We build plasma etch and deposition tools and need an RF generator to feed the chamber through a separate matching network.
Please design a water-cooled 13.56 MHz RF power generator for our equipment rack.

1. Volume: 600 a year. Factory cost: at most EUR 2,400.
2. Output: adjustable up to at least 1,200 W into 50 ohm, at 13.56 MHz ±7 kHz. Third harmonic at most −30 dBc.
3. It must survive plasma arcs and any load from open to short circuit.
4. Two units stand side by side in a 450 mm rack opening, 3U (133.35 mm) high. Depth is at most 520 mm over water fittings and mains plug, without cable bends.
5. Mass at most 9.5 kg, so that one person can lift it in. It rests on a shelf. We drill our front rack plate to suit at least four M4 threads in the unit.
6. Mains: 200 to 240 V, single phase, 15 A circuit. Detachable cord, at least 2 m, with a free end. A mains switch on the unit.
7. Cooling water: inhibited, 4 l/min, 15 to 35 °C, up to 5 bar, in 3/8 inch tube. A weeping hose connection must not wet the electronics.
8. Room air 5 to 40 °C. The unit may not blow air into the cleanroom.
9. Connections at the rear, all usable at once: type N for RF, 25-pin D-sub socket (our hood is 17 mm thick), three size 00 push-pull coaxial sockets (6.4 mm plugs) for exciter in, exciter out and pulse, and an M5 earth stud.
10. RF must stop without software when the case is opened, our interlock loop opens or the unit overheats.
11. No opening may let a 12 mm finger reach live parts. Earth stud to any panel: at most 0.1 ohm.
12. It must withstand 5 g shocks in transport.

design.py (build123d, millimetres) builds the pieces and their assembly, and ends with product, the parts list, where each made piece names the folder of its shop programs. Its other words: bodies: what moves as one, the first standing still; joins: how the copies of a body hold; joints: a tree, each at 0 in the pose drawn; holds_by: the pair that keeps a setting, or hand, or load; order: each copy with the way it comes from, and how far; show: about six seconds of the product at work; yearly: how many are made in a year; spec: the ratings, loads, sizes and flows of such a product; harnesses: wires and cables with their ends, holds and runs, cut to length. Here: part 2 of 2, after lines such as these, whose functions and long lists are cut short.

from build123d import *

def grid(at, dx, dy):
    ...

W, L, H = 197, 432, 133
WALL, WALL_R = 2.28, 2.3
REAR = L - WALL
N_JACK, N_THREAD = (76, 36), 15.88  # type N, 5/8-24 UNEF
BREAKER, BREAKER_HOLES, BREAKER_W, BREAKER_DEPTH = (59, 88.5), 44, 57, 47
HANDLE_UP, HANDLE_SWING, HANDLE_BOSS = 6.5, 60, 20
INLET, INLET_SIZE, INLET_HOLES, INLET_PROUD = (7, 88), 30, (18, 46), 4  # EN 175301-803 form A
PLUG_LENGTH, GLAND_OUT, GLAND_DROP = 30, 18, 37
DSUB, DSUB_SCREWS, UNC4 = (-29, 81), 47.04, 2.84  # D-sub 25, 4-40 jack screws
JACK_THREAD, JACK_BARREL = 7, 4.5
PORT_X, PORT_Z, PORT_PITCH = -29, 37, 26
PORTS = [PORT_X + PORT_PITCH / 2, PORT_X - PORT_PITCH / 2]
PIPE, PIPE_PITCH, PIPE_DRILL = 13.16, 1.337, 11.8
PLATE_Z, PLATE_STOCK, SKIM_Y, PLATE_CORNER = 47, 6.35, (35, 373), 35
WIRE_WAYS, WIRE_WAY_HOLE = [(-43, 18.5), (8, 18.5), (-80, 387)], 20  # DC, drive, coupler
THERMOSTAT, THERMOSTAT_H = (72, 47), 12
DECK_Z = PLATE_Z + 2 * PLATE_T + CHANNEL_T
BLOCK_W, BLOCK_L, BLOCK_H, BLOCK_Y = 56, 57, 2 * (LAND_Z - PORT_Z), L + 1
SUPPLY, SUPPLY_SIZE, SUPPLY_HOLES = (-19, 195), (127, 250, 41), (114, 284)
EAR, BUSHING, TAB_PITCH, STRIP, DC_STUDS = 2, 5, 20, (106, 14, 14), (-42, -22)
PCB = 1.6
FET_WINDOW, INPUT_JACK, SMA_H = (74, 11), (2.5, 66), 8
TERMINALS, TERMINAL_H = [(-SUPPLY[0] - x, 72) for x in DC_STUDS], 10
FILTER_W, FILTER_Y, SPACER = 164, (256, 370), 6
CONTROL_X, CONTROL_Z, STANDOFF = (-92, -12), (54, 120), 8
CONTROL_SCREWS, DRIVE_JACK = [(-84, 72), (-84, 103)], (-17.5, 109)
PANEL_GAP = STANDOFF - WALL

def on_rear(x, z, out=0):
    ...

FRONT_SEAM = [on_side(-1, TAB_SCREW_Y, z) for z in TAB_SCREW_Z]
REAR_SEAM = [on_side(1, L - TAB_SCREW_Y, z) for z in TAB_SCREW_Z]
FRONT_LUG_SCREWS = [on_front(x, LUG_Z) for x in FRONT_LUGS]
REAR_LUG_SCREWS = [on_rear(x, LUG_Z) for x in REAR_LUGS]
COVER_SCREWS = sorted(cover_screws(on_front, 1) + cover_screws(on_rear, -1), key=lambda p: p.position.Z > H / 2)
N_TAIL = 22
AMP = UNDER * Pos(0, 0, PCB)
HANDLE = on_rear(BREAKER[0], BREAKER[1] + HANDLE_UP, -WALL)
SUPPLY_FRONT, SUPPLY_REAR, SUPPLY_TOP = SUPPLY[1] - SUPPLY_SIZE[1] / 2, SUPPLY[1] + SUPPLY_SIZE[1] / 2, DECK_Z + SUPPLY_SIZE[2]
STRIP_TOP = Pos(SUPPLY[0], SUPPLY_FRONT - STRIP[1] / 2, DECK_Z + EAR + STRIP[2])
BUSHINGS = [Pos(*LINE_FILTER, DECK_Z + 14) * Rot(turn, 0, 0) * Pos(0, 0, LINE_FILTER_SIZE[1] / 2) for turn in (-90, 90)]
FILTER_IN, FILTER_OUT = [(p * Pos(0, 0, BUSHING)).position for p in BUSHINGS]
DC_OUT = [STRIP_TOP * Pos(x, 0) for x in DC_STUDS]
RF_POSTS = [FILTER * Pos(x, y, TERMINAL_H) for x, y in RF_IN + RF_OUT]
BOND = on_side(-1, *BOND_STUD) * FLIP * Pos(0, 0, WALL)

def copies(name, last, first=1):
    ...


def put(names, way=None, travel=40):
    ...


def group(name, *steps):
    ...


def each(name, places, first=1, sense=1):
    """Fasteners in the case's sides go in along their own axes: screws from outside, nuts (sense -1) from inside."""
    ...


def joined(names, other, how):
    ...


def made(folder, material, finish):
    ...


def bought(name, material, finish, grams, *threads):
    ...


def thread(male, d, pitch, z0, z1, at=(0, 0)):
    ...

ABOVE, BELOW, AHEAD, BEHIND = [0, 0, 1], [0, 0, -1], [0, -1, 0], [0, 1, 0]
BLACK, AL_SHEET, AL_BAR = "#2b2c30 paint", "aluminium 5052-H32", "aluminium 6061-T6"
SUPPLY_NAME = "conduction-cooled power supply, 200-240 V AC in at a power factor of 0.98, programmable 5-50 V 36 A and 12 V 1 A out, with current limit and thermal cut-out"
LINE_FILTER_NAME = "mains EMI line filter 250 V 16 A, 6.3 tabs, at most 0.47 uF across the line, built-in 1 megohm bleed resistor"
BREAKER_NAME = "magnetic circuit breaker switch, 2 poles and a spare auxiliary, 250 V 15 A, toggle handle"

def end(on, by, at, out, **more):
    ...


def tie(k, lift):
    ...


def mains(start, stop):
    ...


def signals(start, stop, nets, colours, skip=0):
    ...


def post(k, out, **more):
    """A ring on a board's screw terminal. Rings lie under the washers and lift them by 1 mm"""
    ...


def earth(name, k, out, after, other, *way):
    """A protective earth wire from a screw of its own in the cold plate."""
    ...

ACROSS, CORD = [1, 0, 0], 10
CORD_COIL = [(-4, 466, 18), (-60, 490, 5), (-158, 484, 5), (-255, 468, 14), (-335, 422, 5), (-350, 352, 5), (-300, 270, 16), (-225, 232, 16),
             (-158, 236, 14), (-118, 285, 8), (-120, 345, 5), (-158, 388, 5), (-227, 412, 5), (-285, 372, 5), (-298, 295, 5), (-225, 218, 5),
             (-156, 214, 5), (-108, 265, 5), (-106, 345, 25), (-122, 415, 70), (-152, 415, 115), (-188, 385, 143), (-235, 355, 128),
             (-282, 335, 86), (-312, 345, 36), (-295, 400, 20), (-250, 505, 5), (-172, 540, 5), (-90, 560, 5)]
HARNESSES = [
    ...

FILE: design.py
    {"name": "Filtered mains", "after": "Tie mount-1",
     "ends": {"filter": end("Line filter terminals-2", "spade 6.3", FILTER_OUT, AHEAD, row=ACROSS, pitch=TAB_PITCH),
              "supply": end("Supply terminals-1", "ferrule", STRIP_TOP.position + (41, -STRIP[1] / 2, -6), AHEAD, row=ACROSS, pitch=7.5)},
     "holds": {"t": tie(5, 9)}, "runs": [["filter", 90, "t", 150, [68, 45, 72], [46, 22, 72], "supply"]], "wires": mains("filter", "supply")},
    *[{"name": f"DC {colour}", "after": "Tie mount-1",  # rings of size 8-4, for 6.6 to 10.5 mm2
       "ends": {"supply": end("Supply terminals-1", "ring M4", DC_OUT[k].position, AHEAD, row=ABOVE, mm2=10), "amp": post(k + 1, AHEAD, mm2=10)},
       "runs": [["supply", 120 - 10 * k, *[[WIRE_WAYS[0][0] + 7 * k - 3.5, y, z] for y, z in ((30, 75), (WIRE_WAYS[0][1], 50), (30, 35))], "amp"]],
       "wires": [[net, "supply.1", "amp.1", f"AWG8 {colour} silicone", 34]]} for k, (net, colour) in enumerate((("+50V", "red"), ("GND", "black")))],
    earth("Earth", 0, AHEAD, "Lug screw-4", end("Mains inlet-1", "solder", [INLET[0], REAR - 7, INLET[1] - 9], AHEAD), 95, [8, 362, 68], [0, 385, 76]),
    earth("Case earth", 1, BEHIND, "Lug screw-4", end("Bond stud-1", "ring M4", BOND.position, BEHIND, row=ACROSS), 70, [-88, 374, 85]),
    earth("Filter earth", 2, AHEAD, "Tie mount-1", end("Line filter-1", "spade 6.3", (BUSHINGS[0] * Pos(0, -10)).position, BEHIND), 70, [84, 318, 72], [76, 298, 86]),
    earth("Supply earth", 3, [-1, -1, 0], "Tie mount-1", end("Supply terminals-1", "ferrule", STRIP_TOP.position + (30, -STRIP[1] / 2, -6), AHEAD), 60, [32, 26, 66], [16, 32, 71]),
    {"name": "Mains in", "after": "Tie mount-6",
     "ends": {"inlet": end("Mains inlet-1", "solder", [INLET[0], REAR - 7, INLET[1]], AHEAD, row=ACROSS, pitch=18),
              "breaker": end("Breaker-1", "spade 6.3", [BREAKER[0] - 9.5, REAR - BREAKER_DEPTH, BREAKER[1] + 15], AHEAD, row=ACROSS, pitch=19)},
     "holds": {"t": tie(6, 9)}, "runs": [{"via": ["inlet", 39, "t", 98, [24, 355, 100], [38, 342, 102], "breaker"], "cover": "sleeve"}], "wires": mains("inlet", "breaker")},
    {"name": "Switched mains", "after": "Lug screw-4",
     "ends": {"breaker": end("Breaker-1", "spade 6.3", [BREAKER[0] - 9.5, REAR - BREAKER_DEPTH, BREAKER[1] - 15], AHEAD, row=ACROSS, pitch=19),
              "filter": end("Line filter terminals-1", "spade 6.3", FILTER_IN, BEHIND, row=ACROSS, pitch=TAB_PITCH)},
     "holds": {"t": tie(4, 9)}, "runs": [["breaker", 54, "t", 45, "filter"]], "wires": mains("breaker", "filter")},
    {"name": "Supply control", "after": "Lug screw-4",
     "ends": {"control": {"board": "Control board-1", "ref": "J5"}, "supply": end("DC supply-1", "JST XH 5", [SUPPLY[0] - 40, SUPPLY_REAR, DECK_Z + 28], BEHIND, row=ACROSS)},
     "runs": [["control", 100, "supply"]], "wires": signals("control", "supply", "+12V GND VSET DC_ON IMON", "red black yellow white grey")},
    {"name": "Drive", "after": "Lug screw-4",
     "ends": {"drive": end("Control board-1", "SMA", on_rear(*DRIVE_JACK, -STANDOFF - PCB - SMA_H).position, AHEAD), "control": {"board": "Control board-1", "ref": "J7"},
              "input": end("Driver board-1", "SMA", (AMP * Pos(*INPUT_JACK, SMA_H)).position, BELOW, exit=AHEAD),
              "gates": {"board": "Driver board-1", "ref": "J2"}, "sense": {"board": "Amplifier board-1", "ref": "J3"},
              "hot": end("Thermostat-1", "spade 4.8", [*THERMOSTAT, PLATE_Z - THERMOSTAT_H], BELOW, row=BEHIND, pitch=9)},
     "holds": {f"t{k}": tie(k, 8) for k in (1, 2, 3)} | {"y": {"at": [*WIRE_WAYS[1], PLATE_Z], "along": BELOW}},
     "runs": [["drive", 100, "t1", 106, "t2", 106, "t3", 125, [-3, 45, 104], "y", 51, "input"], ["control", 115, "t1"],
              ["y", 38, [12, 30, 37], "gates"], ["y", 70, [25, 28, 34], [44, 42, 40], "sense"], ["y", 100, [30, 28, 16], [58, 40, 10], "hot"]],
     "wires": signals("control", "gates", "DRV12 GND", "red black") + signals("control", "sense", "PEAK GND TEMP", "white black grey", 2)
     + signals("control", "hot", "LOOP2 COIL", "orange orange", 5),
     "cables": [{"kind": "coax RG316", "d": 2.5, "from": "drive", "to": "input", "amps": 0.3}]},
    {"name": "Coupler", "after": "Lug screw-4",
     "ends": {"control": {"board": "Control board-1", "ref": "J6"}, "filter": {"board": "Filter board-1", "ref": "J3"}},
     "runs": [{"via": ["control", 145, [-82, 392, 80], [*WIRE_WAYS[2], 50], [-78, 378, 22], [-73, 355, 13], "filter"], "cover": "twisted"}],
     "wires": signals("control", "filter", "REF +12V FWD GND LOOP1 LOOP2", "violet red yellow black orange orange")},
    {"name": "RF output", "after": "Lug screw-4",  # the jack is put on its cable at the bench; core and braid end in rings
     "ends": {"jack": end("N jack-1", "solder", [N_JACK[0], REAR - N_TAIL, N_JACK[1]], AHEAD), "live": post(5, BEHIND), "ground": post(6, BEHIND),
              "tails": {"by": "strip", "at": RF_POSTS[2].position + (-8, 28, 0), "along": AHEAD}},
     "runs": [["jack", 95, "tails"], ["tails", 20, "live"], ["tails", 20, "ground"]],
     "cables": [{"kind": "coax RG400", "d": 5, "from": "jack", "to": "tails", "cores": [["RF3", "1", "1", "white", 5], ["GND", "2", "2", "black", 5]]}],
     "wires": [["RF3", "tails.1", "live.1", "AWG20 white PTFE", 5], ["GND", "tails.2", "ground.1", "AWG14 black PTFE", 5]]},
    {"name": "Mains cord",
     "ends": {"plug": end("Mains inlet-1", "heavy-duty 3", [INLET[0], L + INLET_PROUD + GLAND_OUT, INLET[1] - GLAND_DROP], BELOW, drawn="Mains plug-1"),
              "outlet": {"by": "open", "at": [0, 570, CORD / 2], "out": [-1, 0, 0]}},
     "runs": [["plug", 2300, *CORD_COIL, "outlet"]],
     "cables": [{"kind": "3x1.5 black rubber mains cable", "d": CORD, "from": "plug", "to": "outlet",
                 "cores": [["L", "1", "1", "brown", 10], ["N", "2", "2", "blue", 10], ["PE", "3", "3", "green-yellow", 0]]}]},
]

product = {
    "name": "13.56 MHz RF power generator, 1250 W, water-cooled",
    "yearly": 600,
    "pieces": {
        "Cover": made("cover", AL_SHEET, BLACK),
        "Front wall": made("front_wall", AL_SHEET, BLACK),
        "Rear wall": made("rear_wall", AL_SHEET, BLACK),
        "Baffle": made("baffle", AL_SHEET, "aluminium"),
        "RF plate": made("rf_plate", AL_BAR, "nickel"),
        "Channel plate": made("channel_plate", "aluminium 3003 brazing sheet", "nickel"),
        "Supply plate": made("supply_plate", AL_BAR, "nickel"),
        "Port block": made("port_block", AL_BAR, "nickel"),
        "Braze pin": made("braze_pin", AL_BAR, "nickel"),
        "Lug": made("lug", AL_BAR, "aluminium"),
        "Amplifier board": made("amplifier_board", "FR4", "green plastic"),  # high-Tg grade
        "Driver board": made("driver_board", "FR4", "green plastic"),
        "Filter board": made("filter_board", "FR4", "green plastic"),  # low-loss laminate of permittivity 3.7
        "Control board": made("control_board", "FR4", "green plastic"),
        "Primary tube": made("primary_tube", "brass C260", "brass"),
        "Drain plate": made("drain_plate", "brass C260", "brass"),
        "Bridge plate": made("bridge_plate", "brass C260", "brass"),
        "Source strap": made("source_strap", "copper", "tin"),
        "Filter coil": made("filter_coil", "copper", "silver"),
        "DC supply": bought(SUPPLY_NAME, "aluminium", "aluminium", 2300),
        "Supply terminals": bought(SUPPLY_NAME, "PBT-GF30 V0", "black plastic", 45, *[thread(False, 4, 0.7, 0, -10, (x, 0)) for x in DC_STUDS]),
        "Line filter": bought(LINE_FILTER_NAME, "steel", "zinc steel", 130),
        "Line filter terminals": bought(LINE_FILTER_NAME, "PBT-GF30 V0", "black plastic", 3),
        "Breaker": bought(BREAKER_NAME, "PBT-GF30 V0", "black plastic", 190, *[thread(False, 3, 0.5, 0, -7, p) for p in grid((0, 0), BREAKER_HOLES, BREAKER_HOLES)]),
        "Breaker handle": bought(BREAKER_NAME, "PBT-GF30 V0", "white plastic", 3),
        "Mains inlet": bought("panel base EN 175301-803 form A, 250 V 16 A", "PA6-GF30 V0", "black plastic", 25,
                              thread(False, 3, 0.5, WALL + INLET_PROUD, WALL + INLET_PROUD - 8), *[thread(False, 3, 0.5, 0, -7, p) for p in grid((0, 0), *INLET_HOLES)]),
        "Mains plug": bought("angled cable plug EN 175301-803 form A with gland, 250 V 16 A", "PA6-GF30 V0", "#25282d plastic", 30),
        "N jack": bought("type N bulkhead jack 50 ohm, solder and clamp for RG400", "brass", "nickel", 45, thread(True, N_THREAD, 1.058, 18.5, 1)),
        "N jack nut": bought("knurled round panel nut 5/8-24 UNEF", "brass", "nickel", 8, thread(False, N_THREAD, 1.058, 0, 3.2)),
        "User port": bought("D-sub 25 socket, upright, 4-40 inserts", "steel", "#55564e plastic", 14, *[thread(False, UNC4, 0.635, 0, -PANEL_GAP, p) for p in grid((0, 0), 0, DSUB_SCREWS)]),
        "Jack screw": bought("D-sub jack screw 4-40", "steel", "nickel", 1, thread(True, UNC4, 0.635, 0, -6.5)),
        "Coax jack": bought("push-pull coaxial socket 50 ohm, NIM-CAMAC size 00, upright, for boards", "brass", "nickel", 4, thread(True, JACK_THREAD, 0.5, JACK_BARREL, 0.5)),
        "Coax nut": bought("round slotted panel nut M7 x 0.5", "brass", "nickel", 0.3, thread(False, JACK_THREAD, 0.5, 0, 2)),
        "Lamp": bought("indicator LED, 5 mm, diffused, green 20 mA", "epoxy", "#b8c2b0 plastic", 0.3),
        "Water fitting": bought("push-in tube fitting G1/4 to 3/8 tube, hexagon inside, acetal, 10 bar", "acetal (POM)", "white plastic", 13, thread(True, PIPE, PIPE_PITCH, 2, -10)),
        "Earth cap": bought("vinyl stud cap M5", "rubber", "#e0343c plastic", 3),
        "RF transistor": bought("LDMOS RF power transistor, 200 V breakdown, SOT502A flange, 190 W loss", "copper", "white plastic", 7),  # ceramic lid; sits on thermal grease, as the supply does
        "Power terminal": bought("surface-mount screw terminal M4, 50 A", "brass", "tin", 4, thread(False, 4, 0.7, TERMINAL_H, 0)),
        "Ferrite sleeve": bought("NiZn ferrite sleeve 25.9 x 12.8 x 28.6, permeability 125", "ceramic ferrite NiZn", "dark grey plastic", 55),
        "Fan": bought("fan 40 x 40 x 10, 12 V 1 W", "PBT-GF30 V0", "black plastic", 16),
        "Grommet": bought("rubber grommet for a 14 hole", "rubber", "black rubber", 1),
        "Tie mount": bought("self-adhesive cable tie mount 13 x 13", "PA6", "white plastic", 1),
        "Spacer": bought("hexagon standoff M3 x 6, male-female", "brass", "nickel", 1.3, thread(True, 3, 0.5, 0, -6), thread(False, 3, 0.5, SPACER, 0.5)),
        "Bulkhead grommet": bought("rubber grommet for a 20 hole, 6.35 groove", "rubber", "black rubber", 2),
        "Rim gasket": bought("self-adhesive EMI gasket strip 5 x 2, conductive fabric over foam", "foam", "#8a8d90 fabric", 4),
        "Thermostat": bought("bimetal thermostat with M4 stud, opens at 60 C, gold contacts, 4.8 tabs", "brass", "nickel", 8, thread(True, 4, 0.7, 0, -6)),
        "Top cover switch": bought("subminiature microswitch with lever, right-angle board pins, 30 V 0.1 A", "PBT-GF30 V0", "black plastic", 2),
        "Bottom cover switch": bought("V3 microswitch with lever, solder tags, 30 V 0.1 A", "PBT-GF30 V0", "black plastic", 7),
        **{name: {"bought": "ISO10642 M3x8", "finish": "blackened steel"} for name in ("Cover screw", "Seam screw", "Lug screw")},
        "Inlet screw": {"bought": "ISO10642 M3x10", "finish": "blackened steel"},
        **{name: {"bought": "ISO7045 M3x8"} for name in ("Amplifier screw", "Breaker screw")},
        **{name: {"bought": "ISO7045 M3x14"} for name in ("Fan screw", "Switch screw")},
        **{name: {"bought": "ISO7045 M3x6"} for name in ("Filter screw", "Baffle screw")},
        "Bond screw": {"bought": "ISO7045 M4x6"},
        **{name: {"bought": "ISO7045 M4x8"} for name in ("Deck screw", "Terminal screw")},
        **{name: {"bought": "CLINCH M3"} for name in ("Cover nut", "Seam nut", "Fan nut", "Switch nut")},
        "Port seal": {"bought": "ORING 14x1.5", "material": "rubber EPDM"},
        "Boss ring": {"bought": "ORING 19x2", "material": "rubber EPDM"},
        "Rack nut": {"bought": "CLINCH M4"},
        "Standoff": {"bought": "STANDOFF M3x8", "finish": "blackened steel"},
        **{name: {"bought": "ISO4762 M3x8"} for name in ("Transistor screw", "Control screw")},
        **{name: {"bought": "DIN137 M3"} for name in ("Transistor washer", "Amplifier washer")},
        "Terminal washer": {"bought": "DIN137 M4"},
        "Lug bolt": {"bought": "ISO4762 M4x25"},
        "Plug screw": {"bought": "ISO7045 M3x35"},
        "Bond stud": {"bought": "STUD M4x10"},
        "Bond washer": bought("toothed lock washer DIN 6797 A 4.3", "steel", "zinc steel", 0.2),
        "Bond nut": {"bought": "ISO4032 M4"},
        "Earth stud": {"bought": "STUD M5x25"},
        "Earth washer": bought("toothed lock washer DIN 6797 A 5.3", "steel", "zinc steel", 0.3),
        "Earth nut": {"bought": "ISO4032 M5"},
    },
    "bodies": {"case": [], "handle": ["Breaker handle-1"]},
    "joints": [{"name": "breaker", "type": "hinge", "on": "case", "moves": "handle", "at": HANDLE.position, "axis": [1, 0, 0],
                "range": [0, HANDLE_SWING], "holds_by": ["Breaker handle-1", "Breaker-1"]}],
    "joins": [
        *joined(["RF plate-1", "Supply plate-1"], "Channel plate-1", "braze"), ["Port block-1", "RF plate-1", "braze"],  # filler foil lies on top of the block
        *joined(copies("Braze pin", 4), "RF plate-1", "braze"), ["Rim gasket-1", "RF plate-1", "glue"],
        # Clinch nuts, studs and standoffs hold by sheet that flows into their undercut, not by interference
        *joined(copies("Cover nut", 10), "Cover-1", "press"), *joined(copies("Cover nut", 20, 11), "Cover-2", "press"),
        *joined(copies("Seam nut", 2) + copies("Rack nut", 6), "Front wall-1", "press"),
        *joined(copies("Seam nut", 4, 3) + copies("Standoff", 2) + ["Earth stud-1", "Bond stud-1"], "Rear wall-1", "press"),
        *joined(copies("Fan nut", 4) + copies("Switch nut", 2), "Baffle-1", "press"),
        *joined(copies("Primary tube", 2), "Bridge plate-1", "solder"),
        *[[f"Drain plate-{k}", f"Primary tube-{k}", "solder"] for k in (1, 2)],
        *[[f"Ferrite sleeve-{k}", f"Primary tube-{(k + 1) // 2}", "glue"] for k in (1, 2, 3, 4)],
        *joined(["Bridge plate-1"] + copies("Drain plate", 2) + copies("Power terminal", 2) + copies("RF transistor", 2), "Amplifier board-1", "solder"),
        *joined(["Source strap-1", "Source strap-4"], "Amplifier board-1", "solder"), *joined(copies("Source strap", 3, 2) + copies("RF transistor", 2), "Driver board-1", "solder"),
        *joined(copies("Filter coil", 3) + copies("Power terminal", 6, 3), "Filter board-1", "solder"),
        *joined(["User port-1", "Top cover switch-1"] + copies("Coax jack", 3) + copies("Lamp", 2), "Control board-1", "solder"),
        *joined(copies("Tie mount", 3), "DC supply-1", "glue"), *joined(copies("Tie mount", 5, 4), "Supply plate-1", "glue"), ["Tie mount-6", "Breaker-1", "glue"],
        ["Earth cap-1", "Earth stud-1", "press"],
        *joined(copies("Boss ring", 2), "Rear wall-1", "press"),
    ],
    "order": [
        group("cold plate", put("Port block-1"), put("RF plate-1", ABOVE), put(copies("Braze pin", 4), ABOVE), put("Channel plate-1", ABOVE), put("Supply plate-1", ABOVE)),
        put("@cold plate"), put("Rim gasket-1", BELOW), put(copies("Bulkhead grommet", 3) + ["Thermostat-1"], BELOW),
        put(copies("Lug", 4), BELOW), put(copies("Lug bolt", 8), BELOW),  # lug bolts and lug screws take thread lock; the bolts are tightened once both walls are on
        group("amplifier", put("Bridge plate-1"), put(copies("Primary tube", 2), AHEAD), put(["Ferrite sleeve-1", "Ferrite sleeve-3"], AHEAD, 70),
              put(["Ferrite sleeve-2", "Ferrite sleeve-4"], AHEAD), put(copies("Drain plate", 2), AHEAD), put("Amplifier board-1", ABOVE),
              put(copies("Power terminal", 2), BELOW)),
        put("@amplifier", BELOW), put("Driver board-1", BELOW), put(copies("Amplifier washer", 15), BELOW), put(copies("Amplifier screw", 15), BELOW),
        {"put": copies("RF transistor", 2), "path": [[0, 0, -5], [0, -10, 0], [0, 0, -40]]},
        put(copies("Source strap", 4), BELOW), put(copies("Transistor washer", 4), BELOW), put(copies("Transistor screw", 4), BELOW),
        group("baffle", put("Baffle-1"), put(copies("Fan nut", 4) + copies("Switch nut", 2), AHEAD), put("Grommet-1", AHEAD),
              put(["Fan-1", "Bottom cover switch-1"], BEHIND), put(copies("Fan screw", 4) + copies("Switch screw", 2), BEHIND)),
        put("@baffle", BELOW, 50), put(copies("Baffle screw", 2), BELOW),
        group("filter", put("Filter board-1"), put(copies("Filter coil", 3) + copies("Power terminal", 6, 3), BELOW)),
        put(copies("Spacer", 5), BELOW), put("@filter", BELOW, 50), put(copies("Filter screw", 5), BELOW),
        put(["DC supply-1", "Supply terminals-1"], ABOVE), put(["Line filter-1", *copies("Line filter terminals", 2)], ABOVE),
        put(copies("Bond washer", 6), ABOVE), put(copies("Deck screw", 4) + copies("Bond screw", 2) + copies("Tie mount", 5), ABOVE),
        put(copies("Terminal washer", 2) + copies("Bond washer", 10, 9), ABOVE), put(copies("Terminal washer", 6, 3), BELOW),
        put(copies("Terminal screw", 2) + copies("Bond screw", 6, 5), ABOVE), put(copies("Terminal screw", 6, 3), BELOW),
        group("control", put("Control board-1"), put(["User port-1"] + copies("Coax jack", 3) + copies("Lamp", 2), BEHIND), put("Top cover switch-1", AHEAD)),
        group("rear", put("Rear wall-1"), *each("Seam nut", REAR_SEAM, 3, -1), put(copies("Standoff", 2), BEHIND), put("Earth stud-1", AHEAD), put("Bond stud-1", [-1, 0, 0]),
              put("@control", AHEAD), put(copies("Jack screw", 2) + copies("Coax nut", 3), BEHIND), put(copies("Control screw", 2), AHEAD),
              put("N jack-1", AHEAD), put("N jack nut-1", BEHIND), put("Mains inlet-1", AHEAD), put(copies("Inlet screw", 4), BEHIND),
              put("Earth washer-1", BEHIND), put("Earth nut-1", BEHIND), put("Earth nut-2", BEHIND),
              {"put": ["Breaker-1", "Breaker handle-1"], "path": [[0, -4, 0], [0, -20, 10], [0, -20, 0]]}, put(copies("Breaker screw", 4), BEHIND), put("Tie mount-6", [-1, 0, 0], 10)),
        {"put": ["@rear"], "path": [[0, 6, 0], [-3, 0, 0], [0, 80, 0]]}, *each("Lug screw", REAR_LUG_SCREWS, 3),
        put(copies("Bond washer", 8, 7), ABOVE), put(copies("Bond screw", 4, 3), ABOVE), put("Bond washer-11", ACROSS, 12), put("Bond nut-1", ACROSS, 12),
        put(copies("Terminal washer", 8, 7), BELOW), put(copies("Terminal screw", 8, 7), BELOW),
        group("front", put("Front wall-1"), *each("Seam nut", FRONT_SEAM, 1, -1), put(copies("Rack nut", 6), BEHIND)),
        {"put": ["@front"], "path": [[0, -25, 0], [3, 0, 0], [0, -60, 0]]}, *each("Lug screw", FRONT_LUG_SCREWS), *each("Seam screw", FRONT_SEAM + REAR_SEAM),
        put(copies("Boss ring", 2), BEHIND), put(copies("Port seal", 2), BEHIND), put(copies("Water fitting", 2), BEHIND),
        group("bottom", put("Cover-1"), *each("Cover nut", COVER_SCREWS[:10], 1, -1)), put("@bottom", BELOW),
        group("top", put("Cover-2"), *each("Cover nut", COVER_SCREWS[10:], 11, -1)), put("@top", ABOVE),
        *each("Cover screw", COVER_SCREWS),
        put(["Mains plug-1", "Earth cap-1"], BEHIND), put("Plug screw-1", BEHIND),
    ],
    "harnesses": HARNESSES,
    "show": [{"move": {"breaker": HANDLE_SWING}, "seconds": 1.5}, {"light": True, "seconds": 3}, {"move": {"breaker": 0}, "seconds": 1}, {"light": False, "seconds": 0.5}],
    "spec": {
        "volts": 230, "watts": 2000, "bar": 6, "ip": 20, "range_c": [5, 40], "grams": 8400, "size": [None, W, H],
        "mates": [["N jack-1", "N jack"], *[["Port block-1", "G1/4", [x, BLOCK_Y, PORT_Z], BEHIND] for x in PORTS],
                  ["User port-1", "D-sub 25"], *[[jack, "NIM-CAMAC 00"] for jack in copies("Coax jack", 3)], ["Mains inlet-1", "EN 175301-803 A"],
                  ["Earth stud-1", "M5"], ["Rack nut-1", "M4"]],
        "wetted": ["RF plate-1", "Channel plate-1", "Supply plate-1", "Port block-1", *copies("Water fitting", 2), *copies("Port seal", 2)],
        "meets": ["inhibited cooling water"],
        "flows": [{"of": "water", "bar": 6, "in": [PORTS[0], L + 24, PORT_Z], "out": [PORTS[1], L + 24, PORT_Z], "bore": 3}],
        "loads": [{"in": "Channel plate-1", "bar": 6}, {"joint": "breaker", "newtons": 20}],
    },
}
